Subject: own-label cordless pipette controller

Hello,

We supply cell-culture laboratories. Their staff fill and empty serological pipettes of 1 to 100 mL all day in safety cabinets, and we want to sell them a cordless electronic pipette controller that works with one hand. We expect to sell 20,000 a year. It should cost no more than 35 euros to build, tools apart.

A 25 mL pipette should fill within 10 seconds. The flow must follow the finger, with no more than 10 N of effort. Users also want a slower setting, and a way to let liquid run out under its own weight. A filled pipette must not drip for 30 seconds. One charge has to last an eight-hour shift with air moving half the time, and the user needs a warning before the batteries run flat.

Cabinets and people differ, so the angle between hand and pipette must adjust by at least 15 degrees. Pipettes are pushed in with up to 25 N, and the same push across the lower end must not shift the angle.

It must take pipette mouth ends from 4.8 to 8.0 mm and the usual water-repellent disc filter, 25 mm across with a spigot on each side, the lower one luer male. It charges from our 6 V adapter with a 5.5 x 2.1 mm barrel plug. It has to lie square in a tray pocket of 185 x 170 x 55 mm and weigh at most 220 g with batteries.

The body is wiped with 70% ethanol. Whatever an overfill can wet must come off without tools, and what isn't thrown away must stand 20 minutes in an autoclave at 121 °C. Liquid must never reach the works.

The maker is a plastics moulder with an assembly bench. Their tools can have two slides at most, and one person builds each unit with nothing to adjust.

Regards,
Product manager, laboratory supplies

# The design

**What the shift and the tray decide**

Eight hours with air moving half the time is four hours of pumping. A small diaphragm pump draws about 0.5 W, so I need 2.0 Wh. Two AAA NiMH cells of 1,000 mAh give 2.4 V x 1.0 Ah = 2.4 Wh, or 4.8 hours. Two AA cells would last longer, but at about 27 g each against 13 g they add 28 g. The unit comes to about 200 g with AAA cells, so AA would break the 220 g limit.

The pump I choose is rated 0.5 L/min at 3 V. If flow follows voltage, 2.4 V gives 0.4 L/min, or 6.7 mL/s. That is 25 mL in 3.8 s before the losses in filter and hoses, which leaves room under 10 s.

My first layout is a straight wand. Nose 63 mm, valves 57, cells 44 and pump 37 in a line make 201 mm, and the tray is 185. With the valves turned across it, the wand would be 57 mm deep just where the hand goes, too thick to hold all day. So it becomes a pistol: nose, cells and controls in a barrel, pump and charging socket in a grip raked 22 degrees, and the valves where the two meet, under the fingers.

**One pump, two directions**

The unit must both suck and blow. Reversing the motor does nothing, since a diaphragm pump's flaps pass air one way whichever way it turns. A second pump adds 30 g, which breaks the mass limit, and it adds the dearest bought part again. So one pump runs one way, with one valve on its inlet to fill and one on its outlet to empty.

A pinched hose is the cheapest valve, but it would stay pinched whenever the unit is idle and take a set. I use sliding brass stems with O-rings in an acetal block. Each stem has 11 mm of travel, and things happen in this order:

- At rest the rear ring, 1.5 x 1 in a 3.2 mm bore, shuts off the pipette. The front ring, 3 x 1, stands clear of its 4.8 mm bore, so the pump is open to the room.
- At about 0.8 mm the front ring closes the vent. At about 1.1 mm a rail on the trigger trips a microswitch and the pump starts.
- At 1.6 mm the rear ring reaches a V-groove that deepens along the bore, so travel sets the flow. Until then it has swept only 8.0 mm² x 1.6 mm = 13 microlitres.
- At about 8 mm the ring leaves its bore and the way is wide open.

The pump port opens into a relief between the two bores, so neither ring rubs across its hole. The return spring, 9.6 mm outside with 0.7 mm wire and 14 coils, has a rate of about 0.22 N/mm. It gives 4 N at rest and 6.4 N at full travel. I estimate 2.2 N of greased ring friction, so the finger sees about 7.9 N just before the rear ring leaves its bore, plus a little drag from the switch.

A three-position slider on the roof chooses fast, slow or gravity. In gravity the lower trigger leaves the motor off, and room air enters by a small bleed groove past that valve's front ring. A red lamp beside the slider gives the battery warning.

**Holding the angle**

The nose swings on two 6 mm trunnions. The push of 25 N acts 62 mm below them, so the lock must hold 1,550 N mm. A friction clamp with two faces at 10 mm radius and a coefficient of 0.2 needs 1,550 / (2 x 0.2 x 10) = 390 N of squeeze, which plastic shells would creep under. I use teeth instead. Each cheek of the pivot body has three notches 10 degrees apart, and a sprung slider pushes a tapered nub into one pair. At about 20 mm radius the pair carries 78 N, or 39 N each. A runner beside each nub passes that into a rib of the shell, so the slider's legs don't carry it up to the roof.

The nub flanks slope 8 degrees a side. The tangent is 0.14, below the 0.2 or so of friction between acetal faces, so the nubs should hold themselves in; the 2.9 N spring alone would not. Drawing the slider back 3.2 mm clears the 2.1 mm engagement.

A rotary air seal is one more leak, and the swing is only 20 degrees. A silicone hose leaves an elbow level with the pivot and simply bends. A round shield keeps the shell's opening covered as the nose moves.

**The end that gets wet**

The silicone holder has a bore tapering from 9.3 to 4.3 mm over 22 mm. An 8.0 mm mouth end meets it 5.7 mm down the taper and a 4.8 mm one 19.8 mm down, so one holder takes the whole range. Six low ribs steady thick pipettes near the mouth; these seal beyond the ribs, which run out into the taper about 8 mm down. The filter plugs in above the holder and keeps liquid from the pump. The nose cone screws over both and squeezes them together; it comes off in 5.5 / 2 = 2.75 turns by hand. It is polypropylene, because ABS softens near 100 °C and would not survive the autoclave.

**Tools and bench**

At 20,000 a year nearly everything is moulded. The shells are ABS with 2.2 mm walls, parted on the seam, with one slide each for the snap hook or its pocket. Openings for nose, triggers, sliders and socket all lie on the rim, where they need no slides. The pivot body is acetal, with two slides that form thread and notches. The cone needs an unscrewing core. The valve block has its ports on one side for a single slide, and its ring bores are reamed. Its cover and hose elbows are welded on by ultrasound, with 0.25 mm of interference. Stems are turned, springs coiled, cell contacts stamped. Pump, cells, switches, socket, filter, O-rings and screws are bought.

The bench builds the valve group, the board, the padded pump and the nose first. Board, cells, valves, pump, socket and nose then go into the right shell from one side. The pipette hose already hangs on its elbow; the leads and the other hose ends are pushed on, and the left shell snaps down. The hook holds the seam ahead of the pivot, 47 mm from the nearest screw. Three screws go in from the right. Filter, holder and cone come last.

**Check against the brief**

- Size: met, within 165 x 48 x 151 mm over nose and release knob, for a pocket of 185 x 170 x 55 mm.
- Mass: not shown yet. I estimate about 200 g with cells against 220 g, and the seals and breather named below must fit in the difference. A complete unit must be weighed.
- Angle: met, 20 degrees against 15, but only in 10-degree steps.
- One hand: both triggers lie under the fingers that hold the grip; the thumb's reach to the mode slider is to be tried.
- 25 N push in, and across the lower end: to be tested. The lock relies on friction at the nub flanks, so wet or greasy notches are the case to try.
- 25 mL in 10 s: to be tested with the filter and the pump's breather fitted, since both slow the air.
- Flow by finger, 10 N: worked at 7.9 N; to be tested with the triggers sealed, since ring friction is an estimate and the seals add drag. The 4 N left in the spring near rest must still bring each trigger home against both.
- Slow and gravity settings: switch and bleed provided, circuit and rates to be tested. The bleed stays open with the motor on and limits blow-out pressure to an estimated 8 kPa.
- No drip in 30 s: to be tested. The shut-off ring is squeezed by about 0.17 mm.
- Shift on one charge: met on paper with new cells, 4.8 hours of pumping against 4. Below 4 / 4.8 = 83% of their capacity they miss it, so I must measure the pump's draw and work out when cells are due for replacement.
- Battery warning: lamp provided; its circuit and threshold are to be tested.
- Mouth ends 4.8 to 8.0 mm: the taper covers them; the seal is to be tested.
- Filter and charger plug: met, with room for the 25 mm disc and both its spigots, and a socket made for the 5.5 x 2.1 mm plug. Charging from 6 V is to be tested.
- Wet parts off without tools: met for cone, holder and filter, and an overfill costs a filter. The seal lies above the membrane and sits too deep to grip well by hand. Should a membrane fail, it must come out too, so it needs a pull tab, which isn't drawn yet.
- Liquid kept from the works: not met. The membrane stops an overfill, which is to be tested, but the gaps round nose, triggers, sliders, lamp and socket are open to a dripping wipe. Before release they and the lapped seam must be sealed, and the pump must draw and blow its air through a breather that repels 70% ethanol, not just water. The model has neither these seals nor the breather yet.
- Autoclave: materials suit; repeated cycles to be tested.
- Ethanol: to be tested on the ABS round the screws, where it is stressed.
- Two slides, no adjustment: met, since no tool needs more than two and no piece needs setting on the bench.
- One person: a trial build must show it, as the nose goes in with its sprung slider held by hand.
- 35 euros: not costed. The single pump, the bending hose and the welded valve block serve it, but parts and bench time must be priced before release.

One weakness lies outside the brief. I charge at a gentle 75 mA so that cells can stay plugged in. A full charge then takes 1,000 / 75 = 13 hours before losses, longer than most nights. Yet many cell makers don't allow even 75 mA without end. This stays open until the board has a faster charger that stops when the cells are full.

design.py (build123d, millimetres) builds the pieces and their assembly, and ends with product, the parts list, where each made piece names the folder of its shop programs. Its other words: bodies: what moves as one, the first standing still; joins: how the copies of a body hold; joints: a tree, each at 0 in the pose drawn; after: joints that move first; holds_by: the pair that keeps a setting, or hand, or load; stops: copies that meet at the end of a range; followers: pushed along until they touch; springs: their two ends; order: each copy with the way it comes from, and how far; show: about six seconds of the product at work; stands: false if it is held, hung or bolted down; comes_out: pulls right out; in_place: wound, tied or threaded where it sits; yearly: how many are made in a year; spec: the ratings, loads, sizes and flows of such a product; harnesses: wires and cables with their ends, holds and runs, cut to length. Part 1 of 2:

FILE: design.py
"""Cordless pipette controller with a pivoting nose."""

import functools
import math

from build123d import *


# Shells: x runs from the nose to the heel, the seam lies on y = 0
WALL = 2.2
SEAM = 0.15  # half of the shadow gap
LIP = 1.3
RIB, RIB_TIP, DRAFT = 1.1, 0.4, 0.6
DEEPEST = 25  # ribs and bosses run out to here and end in the wall
# Control rings, foot to top: front x, z; rear x, z; half width front, rear; corner front, rear; rise to the side; bow
RINGS = [
    (136, 0, 146, 0, 3, 3, 2, 2, 0.1, 0),
    (125, 2, 162, 6.5, 12.5, 12.5, 6, 6, 1, -3),
    (114.5, 20, 160, 22, 15.5, 15.5, 7, 8, 0, 0),
    (99, 48, 153.5, 48, 16.5, 16.5, 8, 9, 0, 0),
    (90.5, 72, 141.5, 72, 16.5, 16.5, 7, 9, 0, 0),
    (86, 88, 128.5, 88, 16, 16, 6, 7, 0, 0),
    (83, 101, 127.5, 101, 16.5, 16.5, 6, 7, 0, 0),
    (73.5, 111, 134.5, 108, 17, 18, 10, 8, 0, 0),
    (57, 118.5, 139.5, 112.5, 18, 19.5, 17, 10, 1, 0),
    (9, 123.5, 142, 116, 21, 20.5, 10, 13, 2, 0),
    (2, 126.5, 145, 120, 24, 21.5, 10, 14, 1, 0),
    (3.5, 137.5, 150.5, 131, 22.5, 22, 10, 13, 0, 0),
    (11.5, 144.5, 152.5, 143.5, 19.5, 19.5, 8, 11, -0.5, 2.7),
    (25, 147.5, 138, 145.5, 11, 11, 6, 6, -0.4, 1.5),
    (50, 148.5, 100, 148, 3, 3, 2, 2, -0.1, 0),
]
CREASES = {1: 4, 10: 2.4, 12: 2.4}  # ring and width of its rounding: the foot, the barrel's lower and upper edge
GROOVES = [
    [(83, 88.5), (95.5, 86), (105.5, 79.5), (116, 69), (126, 55.5), (134.5, 40), (142, 22), (147, 4.5), (148.5, -2)],
    [(147, 119), (135, 121.5), (125, 122), (115, 121), (107.5, 117.5), (104.5, 110.5), (105.5, 103), (111.5, 93.5), (122.5, 85.5), (139, 78)],
]
GROOVE_WIDE, GROOVE_DEEP = 0.7, 0.35
SCREWS = [(63.5, 132), (130.5, 117.5), (135, 10)]  # from the right side
SCREW_SEAT, BOSS = 9.5, 6.2
LATCH, LATCH_WIDE, LATCH_SLOPE = Vector(17.5, 0, 143.6), 5, 12.5  # snap hook under the roof, ahead of the pivot
LATCH_CATCH, LATCH_END = 7.5, 10  # from the seam
FORK = Vector(SCREWS[0][0], -6, 124.5)  # guides the pipette hose
LEAD = 0.35  # lead-in on ribs and slots

# Nose: sizes along it are depths below the pivot
PIVOT = Vector(29, 0, 131.5)
NOSE_ANGLES = (20, 10, 0)
BALL, BALL_WIDE, BALL_FLAT, BALL_WALL = 23, 21.6, 20.5, 1.8
CONE_TOP, CONE_SHOULDER, CONE_NECK, CONE_TIP = 14, 23.5, 29.5, 63
CONE_D = (34.5, 33.5, 26, 19.5)  # at those depths
CONE_WALL, DIMPLES = 2, 10
THREAD, PITCH, THREAD_END = 28, 2, 19.5
FLANGE, FLANGE_FLATS, FLANGE_TOP, BEAD, HOOK = 34, 32, 10.2, 0.4, 6
FLANGE_SEAT = CONE_TOP - BALL_WALL
CHEEK_IN, CHEEK_OUT, CHEEK_TOP = 6.8, 10.4, 5
TRUNNION, TRUNNION_END, SLEEVE = 6, 17, 9.8
RING_CORD, GLAND, GLAND_DEEP, SLEEVE_END = 1, 7.5, 1.7, CHEEK_OUT + 0.15  # the pivot rings are squeezed 25% radially
SECTOR, NUB_UP, NUB_IN, NUB_FLANK, NUB_WEAR, OVERSWING = 21, 1.5, 2.1, 8, 0.5, 1.5
RUNNER_FRONT, RUNNER_RIB, RUNNER_Y, RUNNER_HIGH = 45.3, 49.8, (10.9, 14), 3
CUP, CUP_TOP = 13, 5
SEAL_TOP, SEAL_END = 6.5, 17.5
FILTER, FILTER_TOP, FILTER_THICK = 25, 20.5, 4
HOLDER_TOP, HOLDER_WAIST, HOLDER_END = 26, 35, CONE_TIP - CONE_WALL
HOLDER_RIBS = [HOLDER_END - 1 - 4.9 * k for k in range(7)][::-1]
MOUTH, THROAT, TAPER = 9.3, 4.3, 22  # nose for serological pipettes
HOLDER_BORE, STEADIES, STEADY_BORE, STEADY_WIDE = 3.3, 6, 7.6, 1.2  # ribs along the mouth steady a thick pipette, which seals beyond them
ELBOW_REACH, BARB, AIRWAY, AIRWAY_END = 11, 5, 1.1, 0.8

# Valves: sizes along x are from the trigger's face. At rest the front ring stands clear and vents the pump; it seals after 0.8 of stroke,
# the pump starts at 1.1, the small rear ring meters from 1.6 to 8, and beyond that the way is wide open. Both run in silicone grease
VALVES = Vector(64.5, 0, 100.3)
STAGGER = Vector(8, 0, -22)  # from the fill valve to the empty valve
TRIGGER, STROKE = 13, 11
FLOOR, SHOULDER, COLLAR, COLLAR_BACK = 3.1, 10, 25.5, 26.8
RAIL_END, RAMP, RAIL_LOW, RAIL_TOP, RAIL_Y = 41.5, 2.5, -6.2, -3.4, (4, 7)
BORE, STEM, VENT_HEAD, TENON, RING_SEAT = 4.8, 4.7, 4.4, 3, 3.1  # vent ring 3 x 1, squeezed 14%; the shank guides it, and at rest air passes the head
SHUT_BORE, SHUT_HEAD, WAIST, SHUT_SEAT = 3.2, 3, 2.4, 1.55  # shut-off ring 1.5 x 1, squeezed 16%
RINGS_AT, RING_GROOVE, STEM_FRONT, STEM_END = (27, 42.1), 1.3, 4, 43.5
BLOCK_FRONT, SPRING_SEAT, PORT, BLOCK_BACK = 22, 38.1, 40, 55.3
VENT_LAND, SHUT_LAND = (28.1, 39.4), (41, 49.6)
METERING = [(42.9, -0.05), (50.8, 0.45)]  # place and depth of the V-groove's two ends
BLEED = [(26.5, 0.36), (39.2, 0.25)]  # likewise, past the empty valve's vent ring: it admits the air for gravity delivery
BAR, BAR_THICK, BAR_PARTING, GALLERY, COVER = 10.4, 3.8, -1.6, 7.2, 1.4
EAR, EAR_THICK = Vector(46.5, 0, 9), 3  # screws the block to the right shell
SHEAR, SHEAR_LONG = 0.25, 1  # interference and travel of the ultrasonic welds
TRIGGER_SPRING, SPRING_GRIP = (9.6, 0.7, SPRING_SEAT - FLOOR), 0.08  # outside, wire and fitted length; its end coils grip trigger and block
PORTS = {  # place on the valve's axis, its socket's offset, and the hose's angle from plumb
    "suction": (Vector(PORT, 0, 0), 0.9, 33),
    "pressure": (Vector(PORT, 0, 0) + STAGGER, 0.9, 33),
    "pipette": (Vector(51.2, 0, 0), -0.9, 232),
}
PORT_FLOOR, PORT_MOUTH, PLUG, HOSE_ELBOW, HOSE_REACH = 4, 7.3, 3.2, 4.4, 9.5

# Top controls: each window's middle, length and width; each knob's length, width and height
RELEASE_WINDOW, RELEASE_KNOB, RELEASE_TRAVEL = (67.5, 14.5, 8), (8.4, 5.4, 4.9), 3.2
MODE_WINDOW, MODE_KNOB, MODE_STEP, MODE_SLOPE = (130.5, 19.5, 10), (9.6, 6, 4.3), 3.5, 5
LAMP_X, LAMP_Z, LAMP_LEGS = 111, 142.2, 139.2
RELEASE_TOP, MODE_TOP, ROOF, PLATE, PLATE_PLAY = 145.4, 142.8, 149, 1.5, 0.2
YOKE, YOKE_BACK, TAIL, SPRING_END, SPRING_Z = 50.6, 53.6, 77.4, 92, 142.4
RELEASE_SPRING = (3.6, 0.45, SPRING_END - TAIL - PLATE)  # outside, wire and fitted length

# Electrics
BOARD_FACE, BOARD_THICK = 8, 1.6
BOARD_OUTLINE = [(69, 119.3), (73, 118), (81, 115.5), (92, 112), (92, 108), (100, 106), (100, 80), (108, 55), (120, 47), (140, 47), (140, 55), (135, 66),
                 (130, 72), (122, 75), (118, 80), (118, 86), (115, 92), (115, 104), (125.3, 112), (125.3, 123.5), (139.7, 123.5), (142.5, 131), (142.5, 137.8),
                 (116, 137.8), (115, 141.5), (107, 141.5), (106, 137.8), (69, 137.8)]
BOARD_SCREWS = [(97, 112), (120.5, 57.5)]
BOARD_POSTS = [*BOARD_SCREWS, (VALVES.X + EAR.X, VALVES.Z + EAR.Z)]
CELL, CELL_LONG, CELL_X, CELL_Y, CELL_Z = 10.3, 44.3, 75, 2.5, (122, 132.8)  # AAA
CELL_PIP, CELL_PLAY = 1.2, 0.35
STRIP, CONTACT_WIDE, CONTACT_HIGH, CONTACT_PIN, CONTACT_LEG, CONTACT_R, CONTACT_FOLD = 0.25, 6, 11, 2.8, 6.3, 0.8, 160
CONTACT_BACK, CONTACT_PINS, PIN_WIDE = 3.3, (-1.4, 1.4), 2
SWITCH = Vector(44.6, BOARD_FACE, -11.8)  # from its trigger's face
SWITCH_PINS, SWITCH_BEND, SWITCH_TOP = (-5.08, 0, 5.08), -2.7, 5  # common at the plunger's end, normally open, normally closed
PLUNGER, PLUNGER_D, PLUNGER_TRAVEL = Vector(-3.1, -2.9, 7.1), 1.8, 2  # its tip; the switch trips 0.7 in, and the rail presses it 1.5
MODE_SWITCH_AT, MODE_LEVER, MODE_LEVER_Y = Vector(3, BOARD_FACE, -8.8), 2.5, 4  # from the middle of the mode window
MODE_PINS = [((k - 1.5) * MODE_STEP, z) for z in (-5.5, -8) for k in range(4)]
HEADERS = {"J1": (126.5, 67, 2, 0.75), "J2": (135, 50.5, 1.5, 0.73)}  # JST PH and ZH: pin 1, pitch and drill
RAKE = 22
PUMP_BOX, PUMP_MOTOR, MOTOR_TAGS = (27, 17, 17), (-5.5, 15.5, 36), [(-11, 0, 38), (0, 0, 38)]
PUMP_PORTS = {"pressure": (5.5, -4, 24), "suction": (11, -4, 24)}
PUMP_PAD, PAD_CORNER, PAD_SQUEEZE = (18, 13, 2), 2, 0.6
SOCKET_BOX, SOCKET_NOSE, SOCKET_TAGS = (9, 9, 13), (7.6, 2.8), [(0, -1.8, 16), (0, 1.8, 16)]

NOSE = Pos(PIVOT) * Rot(0, NOSE_ANGLES[0], 0)
PUMP = Pos(136.8, 0, 21) * Rot(0, -RAKE, 0)
SOCKET = Pos(150.2, 0, 5.2) * Rot(0, -RAKE, 0)
RELEASE = Vector(RELEASE_WINDOW[0] - RELEASE_TRAVEL / 2, 0, RELEASE_TOP)
MODE_TRACK = Pos(MODE_WINDOW[0], 0, MODE_TOP) * Rot(0, MODE_SLOPE, 0)  # follows the roof
MODE, MODE_SWITCH = MODE_TRACK * Pos(-MODE_STEP, 0, 0), MODE_TRACK * Pos(MODE_SWITCH_AT)
TRIGGERS = [VALVES, VALVES + STAGGER]
HOSE_ELBOWS = {name: Pos(VALVES + at + (shift, -PORT_MOUTH - HOSE_ELBOW / 2, 0)) * Rot(90, 0, angle - 90) for name, (at, shift, angle) in PORTS.items()}
VALVE_AXES = [Axis.X, Axis(STAGGER, (1, 0, 0))]
CONTACTS = [(x, z, way) for z in CELL_Z for x, way in ((CELL_X - CONTACT_BACK, 1), (CELL_X + CELL_LONG + CONTACT_BACK, -1))]
ON_END, HANGING = (Align.CENTER, Align.CENTER, Align.MIN), (Align.CENTER, Align.CENTER, Align.MAX)


def turned(outline, axis=Axis.Z):
    """A body of revolution from (radius, place along the axis)."""
    with BuildPart() as body:
        with BuildSketch(Plane(axis.position, z_dir=Plane(axis.position, z_dir=axis.direction).x_dir, x_dir=axis.direction)):
            Polygon(*[(along, r) for r, along in outline], align=None)
        revolve(axis=axis)
    return body.part


def across(x, z):
    return Axis((x, 0, z), (0, 1, 0))


def barb(axis, root, tip):
    """Spigot for hose 4 x 2.5."""
    return turned([(0, root), (2, root), (1.9, tip - BARB), (1.42, tip - BARB), (1.42, tip - 2.5), (1.6, tip - 2.5), (1.42, tip), (0, tip)], axis)


def airway(axis, root, tip):
    return turned([(0, root), (AIRWAY / 2 - 0.05, root), (AIRWAY / 2 + 0.05, tip), (0, tip)], axis)


# ---- Shells


def ring(xf, zf, xr, zr, wf, wr, front, rear, rise, bow):
    """Half a control ring: short ones are nearly elliptic, long ones have straight sides."""
    a, b = xf + front, xr - rear
    step, full = min((b - a) / 3, 24), min(0.75 + (xr - xf) / 580, 1)
    plan = [(xf, SEAM), (xf + 0.3, 0.38 * wf), (a, full * wf), (a + step, wf), (b - step, wr), (b, full * wr), (xr - 0.3, 0.38 * wr), (xr, SEAM)]
    height = lambda t: zf + (zr - zf) * t + 4 * bow * t * (1 - t)
    return [Vector(x, y, height((x - xf) / (xr - xf)) + rise * y / wf) for x, y in plan]


def inward(net, i, j, depth):
    """A control point, moved in by depth square to the faces round it."""
    p = net[i][j]
    if i in (0, len(net) - 1):
        return p + (0, 0, -depth if i else depth)
    along = [(net[i][k] - p) * (k - j) for k in (j - 1, j + 1) if 0 <= k < len(net[i])]
    normals = [a.cross((net[k][j] - p) * (k - i)).normalized() for a in along for k in (i - 1, i + 1)]
    n = sum(normals, Vector())
    n = Vector(n.X, n.Y * (len(along) - 1), n.Z).normalized()
    return p + n * depth * len(normals) / sum(n.dot(m) for m in normals)


def spans(points):
    """The tangent Bezier arcs of a control polygon."""
    joints = [points[0], *((a + b) / 2 for a, b in zip(points[1:-2], points[2:-1])), points[-1]]
    return list(zip(joints, points[1:-1], joints[1:]))


@functools.cache
def form(depth=0.0):
    """The solid right half of the body, depth under its skin."""
    net = [ring(*row) for row in RINGS]
    net = [[inward(net, i, j, depth) for j in range(len(r))] for i, r in enumerate(net)]
    toward = lambda i, k: [c + (p - c) * min(CREASES[i] / (p - c).length, 0.4) for c, p in zip(net[i], net[k])]
    net = [r for i in range(len(net)) for r in ([toward(i, i - 1), net[i], toward(i, i + 1)] if i in CREASES else [net[i]])]
    skin = [Face.make_bezier_surface(patch) for strip in zip(*map(spans, net)) for patch in zip(*map(spans, zip(*strip)))]
    curve = lambda points: [Edge.make_bezier(*s) for s in spans(points)]
    ends = [Edge.make_line(r[0], r[-1]) for r in (net[0], net[-1])]
    rims = [[*curve(net[0]), ends[0]], [*curve(net[-1]), ends[1]], [*curve([r[0] for r in net]), *curve([r[-1] for r in net]), *ends]]
    return Solid(Shell(skin + [Face(Wire(rim)) for rim in rims])).fix()


def seam_band(outer, inner):
    """The strip of the seam between two depths under the skin."""
    return form(outer).faces().sort_by(Axis.Y)[0] - form(inner).faces().sort_by(Axis.Y)[0]


@functools.cache
def reach():
    """The room for what stands in the wall and reaches across the seam."""
    half = form(0.7 * WALL)
    return half + Solid.extrude(half.faces().sort_by(Axis.Y)[0], (0, -12, 0))


def ball(grow=0.0):
    """The shield's outside: round about the pivot's axis, with a flat at each end."""
    with BuildPart() as body:
        with BuildSketch():
            Ellipse(BALL + grow, BALL_WIDE + grow)
            Rectangle(2 * BALL, 2 * (BALL_FLAT + grow), align=(Align.MIN, Align.CENTER), mode=Mode.INTERSECT)
        revolve(axis=Axis.Y)
    return body.part


def window(x, long, wide):
    with BuildPart() as body:
        for z, flare in ((MODE_TOP - PLATE, 0), (ROOF, 1.4)):
            with BuildSketch(Plane.XY.offset(z)), Locations((x, 0)):
                Ellipse((long + flare) / 2 - 0.2, (wide + flare) / 2 - 0.2)
        loft()
    return body.part


def openings():
    """All that is cut through the rim: nose, sliders, lamp, triggers and charging socket."""
    lamp = turned([(0, LAMP_Z), (1.65, LAMP_Z), (1.65, ROOF - 2.2), (2.9, ROOF), (0, ROOF)], Axis((LAMP_X, 0, 0), (0, 0, 1)))
    triggers = [Solid.make_cylinder(TRIGGER / 2 + 0.25, COLLAR + 0.1 - SHOULDER, Plane(at + (SHOULDER, 0, 0), z_dir=(1, 0, 0))) for at in TRIGGERS]
    plug = Solid.make_cylinder(4, 6, Plane(SOCKET).offset(-6))
    nose = Pos(PIVOT) * ball(0.3).split(Plane((0, 0, -0.5), z_dir=(0.14, 0, 1)), Keep.BOTTOM)
    return [nose, window(*RELEASE_WINDOW), window(*MODE_WINDOW), lamp, *triggers, plug]


def rib(a, b, tip=RIB_TIP, at=Location(), lead=False):
    """A drafted rib from a to b (x, z), with its edge tip away from the seam."""
    a, b = Vector(a), Vector(b)
    with BuildPart() as body:
        with BuildSketch(Plane.XZ.offset(-tip)), Locations((a + b) / 2):
            Rectangle((b - a).length, RIB, rotation=math.degrees(math.atan2(b.Y - a.Y, b.X - a.X)))
        extrude(amount=tip - DEEPEST, taper=-DRAFT)
        if lead:
            chamfer(body.faces().sort_by(Axis.Y)[0].edges(), LEAD)
    return at * body.part


def post(x, z, d, tip):
    return turned([(0, tip), (d / 2, tip), (d / 2 + (DEEPEST - tip) * math.tan(math.radians(DRAFT)), DEEPEST), (0, DEEPEST)], across(x, z))


def pilot(x, z, d, mouth, floor):
    return turned([(0, mouth - 1), (d / 2, mouth - 1), (d / 2, mouth), (d / 2 - 0.009 * (floor - mouth), floor), (0, floor)], across(x, z))


def notch(x, z, long, high, mouth, floor):
    """A notch for a rib whose edge stands at mouth, with a lead-in there."""
    with BuildPart() as body:
        for y, flare in ((mouth - 0.1, 2.5 * LEAD), (mouth + 1.5 * LEAD, 0.04), (floor, 0)):
            with BuildSketch(Plane.XZ.offset(-y)), Locations((x, z)):
                Rectangle(long + flare, high + flare)
        loft(ruled=True)
    return body.part


def cradle(at, box, stations, tip, floor, play):
    """Notched ribs round a bought unit's case: two across it and one along it."""
    long, wide, high = box
    with BuildPart() as body:
        add([rib((-long / 2 - 2.5, z), (long / 2 + 2.5, z), tip) for z in stations])
        add(rib((0, -2.5), (0, high + 2.5), tip))
        add(notch(0, high / 2, long + 2 * play, high + 2 * play, tip, wide / 2 + floor), mode=Mode.SUBTRACT)
    return at * body.part


def slider_guide(at, x, wide):
    """A rib under the roof, with a slot for the plate of the slider that runs at at."""
    tip = 3.5
    return at * (rib((x, -PLATE - 2), (x, 4), tip) - notch(x, -PLATE / 2, 4, PLATE + 0.3, tip, wide / 2 + 0.2))


def seats(edge):
    """Flats under the roof, against which the sliders' plates close their windows."""
    with BuildPart() as body:
        for at, (_, long, _) in ((Pos(RELEASE_WINDOW[0], 0, RELEASE_TOP), RELEASE_WINDOW), (MODE_TRACK, MODE_WINDOW)):
            with Locations(at * Pos(0, edge, PLATE_PLAY) * Rot(-DRAFT, 0, 0)):
                Box(long + 4, 16, 3, align=(Align.CENTER, Align.MIN, Align.MIN))
        add([window(*RELEASE_WINDOW), window(*MODE_WINDOW)], mode=Mode.SUBTRACT)
    return body.part


def at_latch(outline, wide):
    """A drafted prism of the outline (y, z) that follows the roof's slope at the nose."""
    way = Vector(1, 0, math.tan(math.radians(LATCH_SLOPE)))
    half = lambda y: wide / 2 + y * math.tan(math.radians(DRAFT))
    return Solid.make_loft([Wire.make_polygon([LATCH + way * side * half(y) + (0, y, z) for y, z in outline]) for side in (-1, 1)], ruled=True)


def latch_pocket(low=-3):
    return at_latch([(LATCH_CATCH - 0.05, low), (LATCH_END + 0.3, low), (LATCH_END + 0.3, 0.15), (LATCH_CATCH - 0.05, 0.15)], LATCH_WIDE + 0.4)


@functools.cache
def plain_shell():
    """What both shells have, drawn on the right side."""
    half = RIB / 2 + 0.07
    with BuildPart() as grooves:
        for line in GROOVES:
            with BuildSketch(Plane.XZ.offset(-SEAM)):
                with BuildLine():
                    Spline(*line)
                trace(line_width=GROOVE_WIDE)
            extrude(amount=-DEEPEST)
        add(form(GROOVE_DEEP), mode=Mode.SUBTRACT)
    with BuildPart() as spring_seat:
        add([rib((x, SPRING_Z - 2.1), (x, ROOF)) for x in (SPRING_END - 3, SPRING_END + half)])
        add(turned([(0, TAIL), (2, TAIL), (2, SPRING_END), (0, SPRING_END)], Axis((0, 0, SPRING_Z), (1, 0, 0))), mode=Mode.SUBTRACT)
    with BuildPart() as lock:  # takes the nose's load from the release slider's runner
        z = PIVOT.Z + NUB_UP
        add(rib((RUNNER_RIB, z - 6), (RUNNER_RIB, z + 6), RUNNER_Y[0] + 0.2))
        add(notch(RUNNER_RIB, z, 4, RUNNER_HIGH + 0.1, RUNNER_Y[0] + 0.2, RUNNER_Y[1] + 0.4), mode=Mode.SUBTRACT)
    with BuildPart() as inside:
        add([spring_seat.part, lock.part])
        add([rib((COLLAR - half, -9.5), (COLLAR - half, 9.5), at=Pos(at), lead=True) for at in TRIGGERS])  # collar stops
        add([slider_guide(Pos(0, 0, RELEASE_TOP), x, RELEASE_WINDOW[2] + 4) for x in (YOKE_BACK + RELEASE_TRAVEL + half, TAIL - NUB_WEAR - half)])
        add(slider_guide(MODE_TRACK, -10, MODE_WINDOW[2] + 2.6))
        add([cradle(PUMP, PUMP_BOX, (4, 13), 6.2, PUMP_PAD[2] - PAD_SQUEEZE, 0.25), cradle(SOCKET, SOCKET_BOX, (4, 10), 2, 0.1, 0.1)])
        add(form(WALL / 2), mode=Mode.INTERSECT)
    with BuildPart() as bearing:  # pivot sleeve and the stops of the swing
        add(post(PIVOT.X, PIVOT.Z, SLEEVE, SLEEVE_END))
        for x, angle in ((11, NOSE_ANGLES[-1] - OVERSWING), (-10.3, NOSE_ANGLES[0] + OVERSWING)):
            add(rib((x, CHEEK_TOP + 0.03), (x, 16), CHEEK_OUT - 2.4, Pos(PIVOT) * Rot(0, angle, 0)))
        add(form(WALL / 2), mode=Mode.INTERSECT)
        add(pilot(PIVOT.X, PIVOT.Z, TRUNNION + 0.1, SLEEVE_END + GLAND_DEEP, BALL_WIDE), mode=Mode.SUBTRACT)
        gland = [(GLAND / 2 + 0.25, SLEEVE_END), (GLAND / 2, SLEEVE_END + 0.5), (GLAND / 2, SLEEVE_END + GLAND_DEEP)]
        add(turned([(0, SLEEVE_END), *gland, (0, SLEEVE_END + GLAND_DEEP)], across(PIVOT.X, PIVOT.Z)), mode=Mode.SUBTRACT)
    with BuildPart() as shell:
        add(form())
        add(grooves.part, mode=Mode.SUBTRACT)
        add(form(WALL), mode=Mode.SUBTRACT)
        add(inside.part)
        add(openings(), mode=Mode.SUBTRACT)
        add(bearing.part)
    return shell.part


def make_right_shell():
    back = BOARD_FACE + BOARD_THICK
    with BuildPart() as valve_seat:
        add([rib((bar_x(z) - BAR_THICK - 2.2, z), (bar_x(z) + 12, z)) for z in (STAGGER.Z / 2 + 3, STAGGER.Z / 2 - 4)])
        add(bar(BAR + 0.2, -BAR_THICK - 0.1, COVER + 0.1), mode=Mode.SUBTRACT)
    with BuildPart() as inside:
        for x, z in SCREWS:
            add([post(x, z, BOSS, 0), post(x, z, BOSS + 2.4, SCREW_SEAT - 2)])
        add([post(x, z, 4.6, back) for x, z in BOARD_POSTS])
        add([rib((x, CELL_Z[0]), (x, CELL_Z[1]), back) for x in (CELL_X + 4, CELL_X + CELL_LONG - 2)])  # under the board
        add(rib((HEADERS["J2"][0] - 2, 54), (HEADERS["J2"][0] - 2, 60), back))
        add(Pos(VALVES) * valve_seat.part)
        add(form(WALL / 2), mode=Mode.INTERSECT)
    with BuildPart() as reaching:
        add(rib((FORK.X, FORK.Z - 12), SCREWS[0], FORK.Y - 3))
        with BuildSketch(Plane.YZ.offset(FORK.X)):
            with Locations((FORK.Y - 4, FORK.Z)):
                SlotCenterToCenter(8, 4.4)
            for side, end in ((-1, Align.MAX), (1, Align.MIN)):
                with Locations((LIP + 0.2, FORK.Z + side * 3.8)):
                    Rectangle(20, 20, align=(Align.MAX, end), rotation=side * DRAFT)
        extrude(amount=RIB, both=True, mode=Mode.SUBTRACT)
        add(seats(LIP))
        add(reach(), mode=Mode.INTERSECT)
    with BuildPart() as shell:
        add(plain_shell())
        add([inside.part, reaching.part])
        extrude(seam_band(WALL / 2 - 0.05, WALL + 0.2), amount=LIP - SEAM, dir=(0, 1, 0), mode=Mode.SUBTRACT)  # rebate for the lip
        add(latch_pocket(), mode=Mode.SUBTRACT)
        for x, z in SCREWS:
            add(turned([(0, 0), (1.7, 0), (1.6, SCREW_SEAT), (3, SCREW_SEAT), (3.2, DEEPEST), (0, DEEPEST)], across(x, z)), mode=Mode.SUBTRACT)
        add([pilot(x, z, 1.75, back, back + 5.5) for x, z in BOARD_POSTS], mode=Mode.SUBTRACT)
    return shell.part


def cell_ribs():
    """Two cradles, and along each cell a rib whose ends stop the can before a contact is overbent."""
    beside, tip = CONTACT_WIDE / 2 + 1.1, -CELL_Y - 2
    with BuildPart() as ribs:
        add([rib((x, CELL_Z[0] - 3.7), (x, CELL_Z[1] + beside), 0.8) for x in (CELL_X + 13, CELL_X + CELL_LONG - 4)])
        with BuildSketch(Plane.YZ.offset(CELL_X)), Locations(*[(-CELL_Y, z) for z in CELL_Z]):
            Circle(CELL / 2 + 0.15)
        extrude(amount=CELL_LONG, mode=Mode.SUBTRACT)
        for z, plus in zip(CELL_Z, (1, -1)):
            can = notch(CELL_X + (CELL_LONG - plus * CELL_PIP) / 2, z + beside, CELL_LONG - CELL_PIP + 2 * CELL_PLAY, 3, tip, 1.7)
            add(rib((CELL_X - 5, z + beside), (CELL_X + CELL_LONG + 5, z + beside), tip, lead=True) - can)
    return ribs.part


def make_left_shell():
    with BuildPart() as inside:
        add([post(x, z, BOSS, 0) for x, z in SCREWS])
        add([rib((COLLAR - 0.5, 0), (COLLAR_BACK + STROKE, 0), TRIGGER / 2 + 0.4, Pos(at), lead=True) for at in TRIGGERS])  # keep the triggers from turning
        add(slider_guide(MODE_TRACK, 7, MODE_WINDOW[2] + 2.6))
        add(form(WALL / 2), mode=Mode.INTERSECT)
        add(window(*MODE_WINDOW), mode=Mode.SUBTRACT)
    with BuildPart() as reaching:
        add([cell_ribs(), seats(-LIP)])
        add(at_latch([(DEEPEST, -2.35), (-LATCH_END, -1.9), (-LATCH_END, -1), (-LATCH_CATCH - 0.6, 0), (-LATCH_CATCH, 0), (-LATCH_CATCH, -0.65), (-LIP, -0.6),
                      (-LIP, 1), (DEEPEST, 1)], LATCH_WIDE))
        add(reach(), mode=Mode.INTERSECT)
    with BuildPart() as lip:
        extrude(seam_band(WALL / 2 + 0.05, WALL - 0.1).cut(*openings()), amount=LIP + SEAM, dir=(0, -1, 0))
    with BuildPart() as shell:
        add(plain_shell())
        add([inside.part, lip.part])
        add(reaching.part)
        for x, z in SCREWS:
            add(turned([(0, -SEAM), (BOSS / 2 - 0.2, -SEAM), (BOSS / 2 - 0.2, 1), (0, 1)], across(x, z)))
            add(pilot(x, z, 2.3, 0, form(WALL).find_intersection_points(across(x, z))[-1][0].Y), mode=Mode.SUBTRACT)
    return mirror(shell.part, Plane.XZ)


# ---- Nose, about the pivot


def make_cone():
    top, shoulder, neck, tip = (d / 2 for d in CONE_D)
    with BuildPart() as cone:
        with BuildSketch(Plane.XZ) as section:
            Polygon((top, -CONE_TOP), (shoulder, -CONE_SHOULDER), (neck, -CONE_NECK), (tip, -CONE_TIP), (6.3, -CONE_TIP), (5.6, 0.8 - CONE_TIP), (5.7, -HOLDER_END),
                    (tip - CONE_WALL + 0.2, -HOLDER_END), (neck - CONE_WALL, -CONE_NECK), (THREAD / 2 - 0.3, -CONE_SHOULDER - 0.5), (THREAD / 2, -THREAD_END - 1),
                    (THREAD / 2, -CONE_TOP), align=None)
            for corner, r in (((shoulder, -CONE_SHOULDER), 18), ((neck, -CONE_NECK), 4), ((tip, -CONE_TIP), 0.8)):
                fillet(section.vertices().sort_by_distance(corner)[0], r)
        revolve(axis=Axis.Z)
        with PolarLocations(shoulder + 1.2, DIMPLES, 6), Locations(Location((0, 0, -CONE_SHOULDER), (0, 17, 0))):
            Cylinder(2.4, 15, mode=Mode.SUBTRACT)
    return cone.part


def shield_rim():
    return Plane((0, 0, -4.6), x_dir=(1, 0, 0.06), z_dir=(-0.06, 0, 1))


def flange_rim(play=0.0):
    """The bead over which the shield's two hooks snap, as (radius, z)."""
    r, ledge = FLANGE / 2 + play, 2 * play - FLANGE_TOP - 1
    return [(r - BEAD, -FLANGE_TOP), (r - BEAD, ledge + 0.03), (r, ledge), (r, 0.55 - FLANGE_SEAT), (r - BEAD, -FLANGE_SEAT)]


def sleeve_room():
    return turned([(0, -BALL), (SLEEVE / 2 + 0.5, -BALL), (SLEEVE / 2 + 0.5, BALL), (0, BALL)], Axis.Y)


def hook_windows():
    """The shield's floor is open under each hook; the cone covers it."""
    with BuildPart() as windows:
        with BuildSketch(Plane.XY.offset(flange_rim(0.05)[2][1])):
            Circle(FLANGE / 2 + 0.05)
            Rectangle(2 * FLANGE, HOOK, mode=Mode.INTERSECT)
        extrude(amount=-CONE_TOP)
    return windows.part


def make_shield():
    with BuildPart() as room:
        add(ball(-BALL_WALL + 0.2))
        split(bisect_by=Plane.XY.offset(-FLANGE_TOP))
    with BuildPart() as hooks:
        top, lip, root = flange_rim(0.05)[:3]
        add(turned([top, lip, root, (root[0] + 0.5, root[1]), (root[0] + 0.5, top[1])]))
        Box(2 * FLANGE, HOOK - 0.4, 2 * FLANGE, mode=Mode.INTERSECT)
    with BuildPart() as shield:
        add(ball())
        split(bisect_by=Plane.XY.offset(-CONE_TOP))
        split(bisect_by=shield_rim(), keep=Keep.BOTTOM)
        add(room.part, mode=Mode.SUBTRACT)
        with BuildSketch(Plane.XY.offset(-FLANGE_SEAT)):
            Circle(FLANGE / 2 + 0.05)
            Rectangle(2 * FLANGE, FLANGE_FLATS + 2 * BEAD - 0.1, mode=Mode.INTERSECT)
        extrude(amount=FLANGE_SEAT, mode=Mode.SUBTRACT)
        add(hook_windows(), mode=Mode.SUBTRACT)
        add(hooks.part)
        Cylinder(THREAD / 2 + 0.2, 2 * BALL, mode=Mode.SUBTRACT)
        add(sleeve_room(), mode=Mode.SUBTRACT)
    return shield.part


def nub(deeper=0.0):
    """The release slider's tapered tooth, as (x, z) from the pivot. A notch has the same flanks and is deeper, so the spring wedges the tooth."""
    tip, root = SECTOR - NUB_IN, YOKE - PIVOT.X + 0.3
    half = lambda x: 0.6 + (x - tip) * math.tan(math.radians(NUB_FLANK))
    return [(x, NUB_UP + side * half(x)) for x, side in ((tip - deeper, -1), (root, -1), (root, 1), (tip - deeper, 1))]


def between_cheeks():
    with BuildPart() as gap:
        with BuildSketch(Plane.YZ):
            Trapezoid(2 * CHEEK_IN + 0.6, 60, 90 - DRAFT, rotation=180)
        extrude(amount=2 * FLANGE, both=True)
    return gap.part


def barb_slot():
    """The elbow's barb passes here on its way in."""
    with BuildPart() as slot:
        with BuildSketch(Plane.XY.offset(-FLANGE_SEAT)):
            Rectangle(ELBOW_REACH + 0.4, 4.7, align=(Align.MIN, Align.CENTER))
        extrude(amount=FLANGE_SEAT, taper=DRAFT)
    return slot.part


def make_pivot_body():
    on_sector = lambda angle: tuple(Vector(SECTOR, 0).rotate(Axis.Z, angle))[:2]
    with BuildSketch() as gap:
        Polygon(*nub(NUB_WEAR), align=None)
        fillet(gap.vertices().sort_by(Axis.X)[:2], 0.45)
    with BuildPart() as body:
        with BuildSketch(Plane.XZ):
            with BuildLine():
                Polyline(on_sector(33), (12, CHEEK_TOP), (-11, CHEEK_TOP), (-11, 0), (-8, -FLANGE_SEAT), (12, -FLANGE_SEAT), (13, -4), on_sector(-4))
                RadiusArc(on_sector(33), on_sector(-4), SECTOR)
            make_face()
            add([Rot(0, 0, angle) * gap.sketch for angle in NOSE_ANGLES], mode=Mode.SUBTRACT)
        extrude(amount=CHEEK_OUT, both=True)
        add(between_cheeks(), mode=Mode.SUBTRACT)
        with BuildPart() as flange:
            add(turned([(0, 1.6 - CUP_TOP), (CUP / 2 + 1.7, 1.6 - CUP_TOP), (CUP / 2 + 1.9, 0.3 - FLANGE_TOP), *flange_rim(),
                        (THREAD / 2, -FLANGE_SEAT), (THREAD / 2, 0.5 - THREAD_END), (THREAD / 2 - 0.5, -THREAD_END), (THREAD / 2 - 2, -THREAD_END),
                        (THREAD / 2 - 2.2, -FLANGE_SEAT), (0, -FLANGE_SEAT)]))
            Box(2 * FLANGE, FLANGE_FLATS, 2 * FLANGE, mode=Mode.INTERSECT)
        for side in (1, -1):
            add(turned([(1.4, CHEEK_OUT), (TRUNNION / 2, CHEEK_OUT), (TRUNNION / 2 - 0.05, TRUNNION_END - 1), (TRUNNION / 2 - 0.6, TRUNNION_END), (1.5, TRUNNION_END)],
                       Axis((0, 0, 0), (0, side, 0))))
        add(turned([(0, 0), (2.8, 0), (2.8, -CUP_TOP), (CUP / 2, -CUP_TOP), (CUP / 2 + 0.07, -FLANGE_SEAT), (0, -FLANGE_SEAT)]), mode=Mode.SUBTRACT)
        add(barb_slot(), mode=Mode.SUBTRACT)
    return body.part


def elbow_passage():
    return turned([(0, AIRWAY_END), (1, AIRWAY_END), (1.1, -SEAL_TOP - 3.5), (0, -SEAL_TOP - 3.5)])


def make_elbow():
    with BuildPart() as elbow:
        add(turned([(0, 2.5), (2.3, 2.5), (2.5, -CUP_TOP), (CUP / 2 - 0.2, -CUP_TOP - 0.05), (CUP / 2 + 0.045, -CUP_TOP - 0.4), (CUP / 2 + 0.055, 0.05 - SEAL_TOP),
                    (2.15, -SEAL_TOP), (2, -SEAL_TOP - 3.5), (0, -SEAL_TOP - 3.5)]))
        add(barb(Axis.X, 0, ELBOW_REACH))
        add(elbow_passage(), mode=Mode.SUBTRACT)
        add(airway(Axis.X, 0, ELBOW_REACH), mode=Mode.SUBTRACT)
    return elbow.part


def make_seal():
    return turned([(1.7, -SEAL_TOP), (CUP / 2 - 0.3, -SEAL_TOP), (CUP / 2 + 0.25, -SEAL_TOP - 1), (CUP / 2 + 0.25, -SEAL_END), (2.3, -SEAL_END), (1.7, 0.8 - SEAL_END)])


def make_filter():  # the kind sold for pipette controllers, with a stepped spigot above and a luer male below; its membrane is not drawn
    low = FILTER_TOP + FILTER_THICK
    return turned([(1.1, 6 - SEAL_END), (2, 6 - SEAL_END), (2.15, -SEAL_END), (3.5, -SEAL_END), (3.5, -FILTER_TOP), (FILTER / 2, -FILTER_TOP), (FILTER / 2, -low),
                   (4.5, -low), (4.5, -HOLDER_TOP), (2.22, -HOLDER_TOP), (1.98, -HOLDER_TOP - 8), (1.1, -HOLDER_TOP - 8)])


def make_holder():
    end = HOLDER_END + 0.4  # squeezed by the cone's lip
    neck, tip = CONE_D[2] / 2 - CONE_WALL, CONE_D[3] / 2 - CONE_WALL + 0.2
    crest = lambda depth: neck + (tip - neck) * (depth - CONE_NECK) / (HOLDER_END - CONE_NECK) - 0.1
    outside = [p for t in HOLDER_RIBS for p in ((6.3, 1.2 - t), (crest(t), 0.7 - t), (crest(t + 0.7), -0.7 - t), (6.3, -1.2 - t))]
    mouth, throat = 0.6 - end, TAPER + 0.6 - end
    bore = [(MOUTH / 2 + 0.5, -end), (MOUTH / 2, mouth), (THROAT / 2, throat), (HOLDER_BORE / 2, throat + 0.8), (HOLDER_BORE / 2, -HOLDER_WAIST), (1.8, -HOLDER_TOP)]
    with BuildPart() as holder:
        add(turned([(6.3, -HOLDER_TOP), *outside[:-1], (7, -end), *bore]))
        with BuildSketch(Plane.XZ, mode=Mode.PRIVATE) as steady:
            Polygon((MOUTH / 2 + 0.3, mouth), (MOUTH / 2 + 0.3, mouth + 9), (STEADY_BORE / 2 - 0.05, mouth + 9), (STEADY_BORE / 2, mouth + 1.8), align=None)
        with PolarLocations(0, STEADIES):
            add(Solid.extrude(Pos(0, -STEADY_WIDE / 2, 0) * steady.sketch.face(), (0, STEADY_WIDE, 0)))
    return holder.part


# ---- Sliders, about the foot of their knobs


def knob(long, wide, high, ribs):
    """A button with ribs across its top."""
    with BuildPart() as crests:
        with BuildSketch(Plane.XZ), Locations((0, high - 0.55)), GridLocations(1.3, 0, ribs, 1):
            Circle(0.55)
        extrude(amount=wide, both=True)
        with BuildSketch():
            SlotOverall(long - 0.4, wide - 0.4)
        extrude(amount=high + 1, mode=Mode.INTERSECT)
    with BuildPart() as body:
        with BuildSketch(Plane.XY.offset(high - 0.4)):
            SlotOverall(long, wide)
        extrude(amount=0.4 - high, taper=-3)
        add(crests.part)
    return body.part


def knob_core(long, wide, high):
    with BuildPart() as body:
        with BuildSketch(Plane.XY.offset(-PLATE)):
            SlotOverall(long - 2.8, wide - 2.6)
        extrude(amount=high + PLATE - 2, taper=2)
    return body.part


def make_release_slider():
    yoke, tail, pivot = (YOKE + YOKE_BACK) / 2 - RELEASE.X, TAIL - RELEASE.X, PIVOT - RELEASE
    wide, hips = RELEASE_WINDOW[2] + 4, -PLATE - 2.2
    leg = CHEEK_OUT - CHEEK_IN + 0.4
    middle, (inner, outer) = CHEEK_OUT - leg / 2, RUNNER_Y
    front, heel, back = (x - RELEASE.X for x in (RUNNER_FRONT, YOKE + 0.1, YOKE_BACK - 0.2))
    with BuildPart() as slider:
        with BuildSketch(), Locations((yoke, 0)):
            Rectangle(tail + PLATE - yoke, wide, align=(Align.MIN, Align.CENTER))
        extrude(amount=-PLATE)
        chamfer(slider.edges().filter_by(Axis.X).group_by(Axis.Z)[-1], LEAD)
        add(knob(*RELEASE_KNOB, 6))
        add(knob_core(*RELEASE_KNOB), mode=Mode.SUBTRACT)
        with BuildSketch(Plane.XY.offset(hips)), Locations((yoke, 0)):  # yoke, legs, runners and nubs
            Rectangle(YOKE_BACK - YOKE, 2 * CHEEK_OUT)
        extrude(amount=3)
        with BuildPart(mode=Mode.PRIVATE) as side:
            for z, draft in ((hips, 0), (pivot.Z + NUB_UP - RUNNER_HIGH / 2, 0.1)):
                with BuildSketch(Plane.XY.offset(z)), Locations((yoke - draft, middle + draft)):
                    Rectangle(YOKE_BACK - YOKE, leg)
            loft()
            with BuildSketch(Plane.XY.offset(pivot.Z + NUB_UP)):
                Polygon((front, inner), (heel, inner), (heel, middle), (back, middle), (back, outer), (front, outer), align=None)
            extrude(amount=RUNNER_HIGH / 2, both=True)
            with BuildSketch(Plane.XZ.offset(-inner)), Locations((pivot.X, pivot.Z)):
                Polygon(*nub(), align=None)
            extrude(amount=inner - CHEEK_IN, dir=(0, -1, 0))
        add([side.part, side.part.mirror(Plane.XZ)])
        with Locations((tail + PLATE / 2, 0, -PLATE - 1.5)):  # spring seat
            Box(PLATE, wide, 3)
        add(turned([(0, tail + 1), (1.38, tail + 1), (1.38, tail + 2.5), (1.1, tail + 4.5), (0, tail + 4.5)], Axis((0, 0, SPRING_Z - RELEASE_TOP), (1, 0, 0))))
    return slider.part


def make_mode_slider():
    with BuildPart() as slider:
        with BuildSketch():
            RectangleRounded(MODE_WINDOW[1] + 2 * MODE_STEP + 1, MODE_WINDOW[2] + 2.6, 3)
        extrude(amount=-PLATE)
        chamfer(slider.edges().group_by(Axis.Z)[-1], LEAD)
        add(knob(*MODE_KNOB, 7))
        add(knob_core(*MODE_KNOB), mode=Mode.SUBTRACT)
        with BuildSketch(Plane.XY.offset(-PLATE)), Locations((MODE_SWITCH_AT.X, MODE_LEVER_Y)):  # socket for the switch's lever
            Rectangle(MODE_LEVER + 2.3, MODE_LEVER + 2.1)
            Rectangle(MODE_LEVER + 0.2, MODE_LEVER + 0.3, mode=Mode.SUBTRACT)
        extrude(amount=-3)
    return slider.part


# ---- Valves, about the middle of the fill trigger's face


def make_trigger():
    r, grip = TRIGGER / 2, TRIGGER_SPRING[0] / 2 - SPRING_GRIP
    with BuildPart() as trigger:
        add(turned([(0, -1), (r - 0.25, -1), (r, COLLAR), (0, COLLAR)], Axis.X))
        with Locations((1.2 - 16, 0, 0)):
            Cylinder(16, 2 * TRIGGER, rotation=(90, 0, 0), mode=Mode.SUBTRACT)  # hollow for the finger
        fillet(trigger.faces().sort_by(Axis.X)[0].edges(), 0.9)
        with BuildSketch(Plane.YZ.offset(COLLAR)):  # collar with its fork and the rail's root
            Circle(r + 1)
            Rectangle(r + 1.9, 4.8, align=(Align.MAX, Align.CENTER))
            fork = [(-r - 0.1, RIB / 2 + 0.12), (-r - 1.4, RIB / 2 + 0.12), (-r - 2, RIB / 2 + 0.7)]
            Polygon(*fork, *[(y, -z) for y, z in fork[::-1]], align=None, mode=Mode.SUBTRACT)
            Rectangle(RAIL_Y[1], -RAIL_LOW, align=(Align.MIN, Align.MAX))
        extrude(amount=COLLAR_BACK - COLLAR)
        for x, low, less in ((COLLAR_BACK, RAIL_LOW, 0), (RAIL_END - RAMP, RAIL_LOW + 0.1, 0.1), (RAIL_END, RAIL_TOP - 1, 0.15)):  # cam rail over the switch's plunger
            with BuildSketch(Plane.YZ.offset(x)), Locations((sum(RAIL_Y) / 2, low)):
                Rectangle(RAIL_Y[1] - RAIL_Y[0] - 2 * less, RAIL_TOP - less - low, align=(Align.CENTER, Align.MIN))
        loft(ruled=True)
        add(turned([(0, FLOOR), (TENON / 2 - 0.04, FLOOR), (TENON / 2 - 0.04, SHOULDER), (2.8, SHOULDER), (2.9, FLOOR), (grip, FLOOR), (grip, FLOOR + 1.2), (5, FLOOR + 2.2),
                    (5.25, COLLAR_BACK), (0, COLLAR_BACK)], Axis.X), mode=Mode.SUBTRACT)
    return trigger.part


def stem_outline():
    """Tenon, shank, vent ring's groove and head, waist and shut-off ring's groove."""
    r, vent, head, (front, rear) = STEM / 2, VENT_HEAD / 2, SHUT_HEAD / 2, RINGS_AT
    groove = lambda x, ahead, seat, behind: [(ahead, x - RING_GROOVE / 2), (seat / 2, x - RING_GROOVE / 2), (seat / 2, x + RING_GROOVE / 2), (behind, x + RING_GROOVE / 2)]
    return [(TENON / 2 - 0.3, STEM_FRONT), (TENON / 2, STEM_FRONT + 0.5), (TENON / 2, SHOULDER), (r, SHOULDER), *groove(front, r, RING_SEAT, vent), (vent, front + 1.2),
            (WAIST / 2, front + 1.6), (WAIST / 2, rear - 2), (head, rear - 1.1), *groove(rear, head, SHUT_SEAT, head), (head, STEM_END - 0.3), (head - 0.3, STEM_END)]


def make_stem():  # the tenon's knurl is not drawn
    return turned([(0, STEM_FRONT), *stem_outline(), (0, STEM_END)], Axis.X)


def bar_x(z):
    """The valve block's back, which slants with the two valves."""
    return BLOCK_BACK + z * STAGGER.X / STAGGER.Z


def bar_plane(behind):
    return Plane((BLOCK_BACK + behind, 0, 0), x_dir=(0, 1, 0), z_dir=(-STAGGER.Z, 0, STAGGER.X))


def bar(wide, start, end):
    """A slot round both valves, between two planes that lie start and end behind the block's back."""
    with BuildPart() as body:
        with BuildSketch(Plane.YZ.offset(BLOCK_FRONT)):
            SlotCenterPoint((0, STAGGER.Z / 2), (0, 0), wide)
        extrude(amount=BLOCK_BACK)
        split(bisect_by=bar_plane(start))
        split(bisect_by=bar_plane(end), keep=Keep.BOTTOM)
    return body.part


def valve_bores():
    """Vent mouth, vent land, a relief at the pump's port, shut-off land and chamber; a ring meets each land by a lead-in."""
    vent, shut = BORE / 2, SHUT_BORE / 2
    outline = [(0, BLOCK_FRONT), (vent + 0.42, BLOCK_FRONT), (vent + 0.35, VENT_LAND[0] - 1), *((vent, x) for x in VENT_LAND), (shut + 0.25, VENT_LAND[1] + 0.33),
               (shut + 0.25, SHUT_LAND[0] - 0.7), *((shut, x) for x in SHUT_LAND), (shut + 0.35, SHUT_LAND[1] + 1.3), (2.9, SHUT_LAND[1] + 2.2), (3, BLOCK_BACK), (0, BLOCK_BACK)]
    return [turned(outline, axis) for axis in VALVE_AXES]


def v_groove(bore, ends):
    with BuildPart() as groove:
        for x, deep in ends:
            with BuildSketch(Plane.YZ.offset(x)), Locations((0, bore / 2 + deep - 0.7)):
                RegularPolygon(0.7, 4)
        loft()
    return groove.part


def valve_grooves():
    """In each valve a groove that lets more air past the shut-off ring as it travels, and the bleed of the empty valve."""
    return [*(Pos(axis.position) * v_groove(SHUT_BORE, METERING) for axis in VALVE_AXES), Pos(STAGGER) * v_groove(BORE, BLEED)]


def valve_ports():
    return [airway(Axis(at, (0, -1, 0)), 0, PORT_FLOOR) for at, _, _ in PORTS.values()]


def make_valve_block():
    grip, seat = TRIGGER_SPRING[0] / 2 - TRIGGER_SPRING[1] + SPRING_GRIP, BOARD_FACE - EAR_THICK
    with BuildPart() as ear:
        with BuildSketch(Plane.YZ.offset(EAR.X + 6.5)):
            Polygon((1.5, 4.3), (3.6, 2.7), (BOARD_FACE + 0.05, EAR.Z - 2.7), (BOARD_FACE + 0.05, EAR.Z + 2.6), (seat - 0.06, EAR.Z + 2.6), (seat - 0.06, EAR.Z - 2.4), align=None)
        extrude(amount=9.5, dir=(-1, 0, 0), taper=DRAFT)
        split(bisect_by=bar_plane(BAR_PARTING), keep=Keep.BOTTOM)
        add(pilot(EAR.X, EAR.Z, 2.5, seat, BOARD_FACE + 1), mode=Mode.SUBTRACT)
    with BuildPart() as block:
        add([bar(BAR, -BAR_THICK, 0), ear.part])
        for axis in VALVE_AXES:
            add(turned([(0, BLOCK_FRONT), (3.75, BLOCK_FRONT), (3.95, SPRING_SEAT - 2.2), (grip - 0.02, SPRING_SEAT - 1.2), (grip, SPRING_SEAT), (4.85, SPRING_SEAT),
                        (5.05, BLOCK_BACK - 1.9), (0, BLOCK_BACK - 1.9)], axis))
        sockets = [Axis(at + (shift, 0, 0), (0, -1, 0)) for at, shift, _ in PORTS.values()]
        add([turned([(0, 0), (2.75, 0), (2.65, PORT_MOUTH), (0, PORT_MOUTH)], axis) for axis in sockets])
        add(valve_bores(), mode=Mode.SUBTRACT)
        add(bar(GALLERY, COVER - BAR_THICK, 1), mode=Mode.SUBTRACT)
        add([turned([(0, PORT_FLOOR), (PLUG / 2, PORT_FLOOR), (PLUG / 2, PORT_MOUTH), (0, PORT_MOUTH)], axis) for axis in sockets], mode=Mode.SUBTRACT)
        add(valve_grooves() + valve_ports(), mode=Mode.SUBTRACT)
    return block.part


def plug_passage():
    return airway(Axis.Z.reverse(), -AIRWAY_END, HOSE_ELBOW / 2 + PORT_MOUTH - PORT_FLOOR)


def make_hose_elbow():
    r, weld, pilot_r = HOSE_ELBOW / 2, (PLUG + SHEAR) / 2, PLUG / 2 - 0.05  # shear joint: the plug's end locates it and keeps the melt from the airway
    end = r + PORT_MOUTH - PORT_FLOOR - 0.5
    with BuildPart() as elbow:
        add(turned([(0, r), (r, r), (r, -r), (weld, -r), (weld, -r - SHEAR_LONG), (pilot_r, -r - SHEAR_LONG - 0.2), (pilot_r, 0.4 - end),
                    (pilot_r - 0.2, -end), (0, -end)]))
        add(barb(Axis.X, 0, HOSE_REACH))
        add([plug_passage(), airway(Axis.X, 0, HOSE_REACH)], mode=Mode.SUBTRACT)
    return elbow.part


def make_valve_cover():
    with BuildPart() as cover:
        add([bar(GALLERY + SHEAR, -SHEAR_LONG, 0), bar(GALLERY - 0.1, -SHEAR_LONG - 0.6, 0)])  # shear joint and its lead
        add(bar(GALLERY - 1.8, -BAR_THICK, 0), mode=Mode.SUBTRACT)
        add(bar(BAR, 0, COVER))
        for axis in VALVE_AXES:  # stops for the stems
            add(turned([(0, STEM_END + STROKE), (1.2, STEM_END + STROKE), (1.2, BLOCK_BACK + 0.6), (0, BLOCK_BACK + 0.6)], axis))
    return cover.part


def make_spring(outer, wire, fitted):
    return turned([(outer / 2 - wire, 0), (outer / 2, 0), (outer / 2, fitted), (outer / 2 - wire, fitted)])


def make_trigger_spring():
    return make_spring(*TRIGGER_SPRING)


def make_release_spring():
    return make_spring(*RELEASE_SPRING)

# ---- Electrics


def board_pins():
    """The plated holes of each part: (x, z, drill)."""
    pins = {f"SW{k + 1}": [(at.X + SWITCH.X + x, at.Z + SWITCH.Z + SWITCH_BEND, 1.1) for x in SWITCH_PINS] for k, at in enumerate(TRIGGERS)}
    mode_pins = [*((MODE_SWITCH * Pos(x, 0, z), 1) for x, z in MODE_PINS), *((MODE_SWITCH * Pos(x, 0, 0), 1.4) for x in (-7.5, 7.5))]
    pins["SW3"] = [(at.position.X, at.position.Z, d) for at, d in mode_pins]
    pins["D3"] = [(LAMP_X + x, LAMP_LEGS, 0.9) for x in (-1.27, 1.27)]
    pins |= {ref: [(x, z, d), (x + pitch, z, d)] for ref, (x, z, pitch, d) in HEADERS.items()}
    return pins | {f"J{k + 3}": [(x + way * STRIP / 2, z + dz, PIN_WIDE + 0.1) for dz in CONTACT_PINS] for k, (x, z, way) in enumerate(CONTACTS)}


def make_board():
    with BuildPart() as board:
        with BuildSketch() as outline:
            Polygon(*BOARD_OUTLINE, align=None)
            fillet(outline.vertices(), 1)
            for x, z, d in [*(p for pins in board_pins().values() for p in pins), *((x, z, 2.4) for x, z in BOARD_POSTS)]:
                with Locations((x, z)):
                    Circle(d / 2, mode=Mode.SUBTRACT)
        extrude(amount=BOARD_THICK)
    return board.part


def make_contact():
    """Stands on the board at z = 0; its folded leaf is drawn free, and the cell presses it back by 0.9."""
    with BuildPart() as contact:
        with BuildSketch(Plane.XZ):
            with BuildLine():
                upright = Line((STRIP / 2, 0), (STRIP / 2, CONTACT_HIGH))
                fold = JernArc(upright @ 1, upright % 1, CONTACT_R + STRIP / 2, -CONTACT_FOLD)
                PolarLine(fold @ 1, CONTACT_LEG, direction=fold % 1)
            trace(line_width=STRIP)
        extrude(amount=CONTACT_WIDE / 2, both=True)
        with Locations(*[(STRIP / 2, y, -CONTACT_PIN) for y in CONTACT_PINS]):
            Box(STRIP, PIN_WIDE, CONTACT_PIN, align=ON_END)
    return contact.part


def make_cell():
    can = CELL_LONG - CELL_PIP
    return turned([(0, 0), (CELL / 2 - 0.4, 0), (CELL / 2, 0.5), (CELL / 2, can - 0.5), (CELL / 2 - 0.4, can), (1.85, can), (1.85, CELL_LONG), (0, CELL_LONG)])


def make_switch_case():
    """Lies on the board, y = 0, with bent pins."""
    with BuildPart() as case:
        with Locations((0, -2.9, SWITCH_TOP)):
            Box(12.8, 5.8, 6.5, align=HANGING)
        chamfer(case.edges().filter_by(Axis.Y), 0.4)
        with Locations((PLUNGER.X, PLUNGER.Y, SWITCH_TOP)):
            Cylinder(PLUNGER_D / 2 + 0.04, 2 + PLUNGER_TRAVEL, align=HANGING, mode=Mode.SUBTRACT)
        for x in SWITCH_PINS:
            with Locations((x, -2.9, SWITCH_BEND)):
                Box(0.9, 0.5, 1.5, align=ON_END)
                Box(0.9, 5.7, 0.5, align=(Align.CENTER, Align.MIN, Align.CENTER))
    return case.part


def make_switch_plunger():
    with BuildPart() as plunger:
        with Locations(PLUNGER):
            Cylinder(PLUNGER_D / 2, PLUNGER.Z - SWITCH_TOP + 2, align=HANGING)
        fillet(plunger.edges().sort_by(Axis.Z)[-1], PLUNGER_D / 2 - 0.05)
    return plunger.part


def make_mode_switch():
    y = MODE_LEVER_Y - BOARD_FACE
    with BuildPart() as body:
        with Locations((0, y, 0)):
            Box(15.4, -2 * y, 7)
        with Locations((0, y, 2.5)):
            Box(MODE_LEVER + 2 * MODE_STEP, MODE_LEVER + 0.2, 2, mode=Mode.SUBTRACT)
        for x, z in MODE_PINS:
            reach = 0.8 * (-z - 3)
            with Locations((x, -reach, z)):
                Box(0.6, 0.4, -z - 3, align=ON_END)
                Box(0.6, reach + 2.8, 0.4, align=(Align.CENTER, Align.MIN, Align.CENTER))
        with GridLocations(15, 0, 2, 1):
            Box(0.4, 2.8, 1.1, align=(Align.CENTER, Align.MIN, Align.CENTER))
    return body.part


def make_mode_lever():
    with BuildPart() as lever:
        with Locations((0, MODE_LEVER_Y - BOARD_FACE, 1.55)):
            Box(MODE_LEVER, MODE_LEVER, -MODE_SWITCH_AT.Z - PLATE - 0.3 - 1.55, align=ON_END)
    return lever.part


def make_lamp():
    drop = LAMP_Z - LAMP_LEGS
    with BuildPart() as lamp:
        Cylinder(1.9, 1, align=ON_END)
        Cylinder(1.5, 3.7, align=ON_END)
        with Locations((0, 0, 3.7)):
            Sphere(1.5)
        with Locations((0, 0, -drop)), GridLocations(2.54, 0, 2, 1):
            Box(0.5, 0.5, drop, align=ON_END)
            Box(0.5, BOARD_FACE + 2.8, 0.5, align=(Align.CENTER, Align.MIN, Align.CENTER))
    return lamp.part
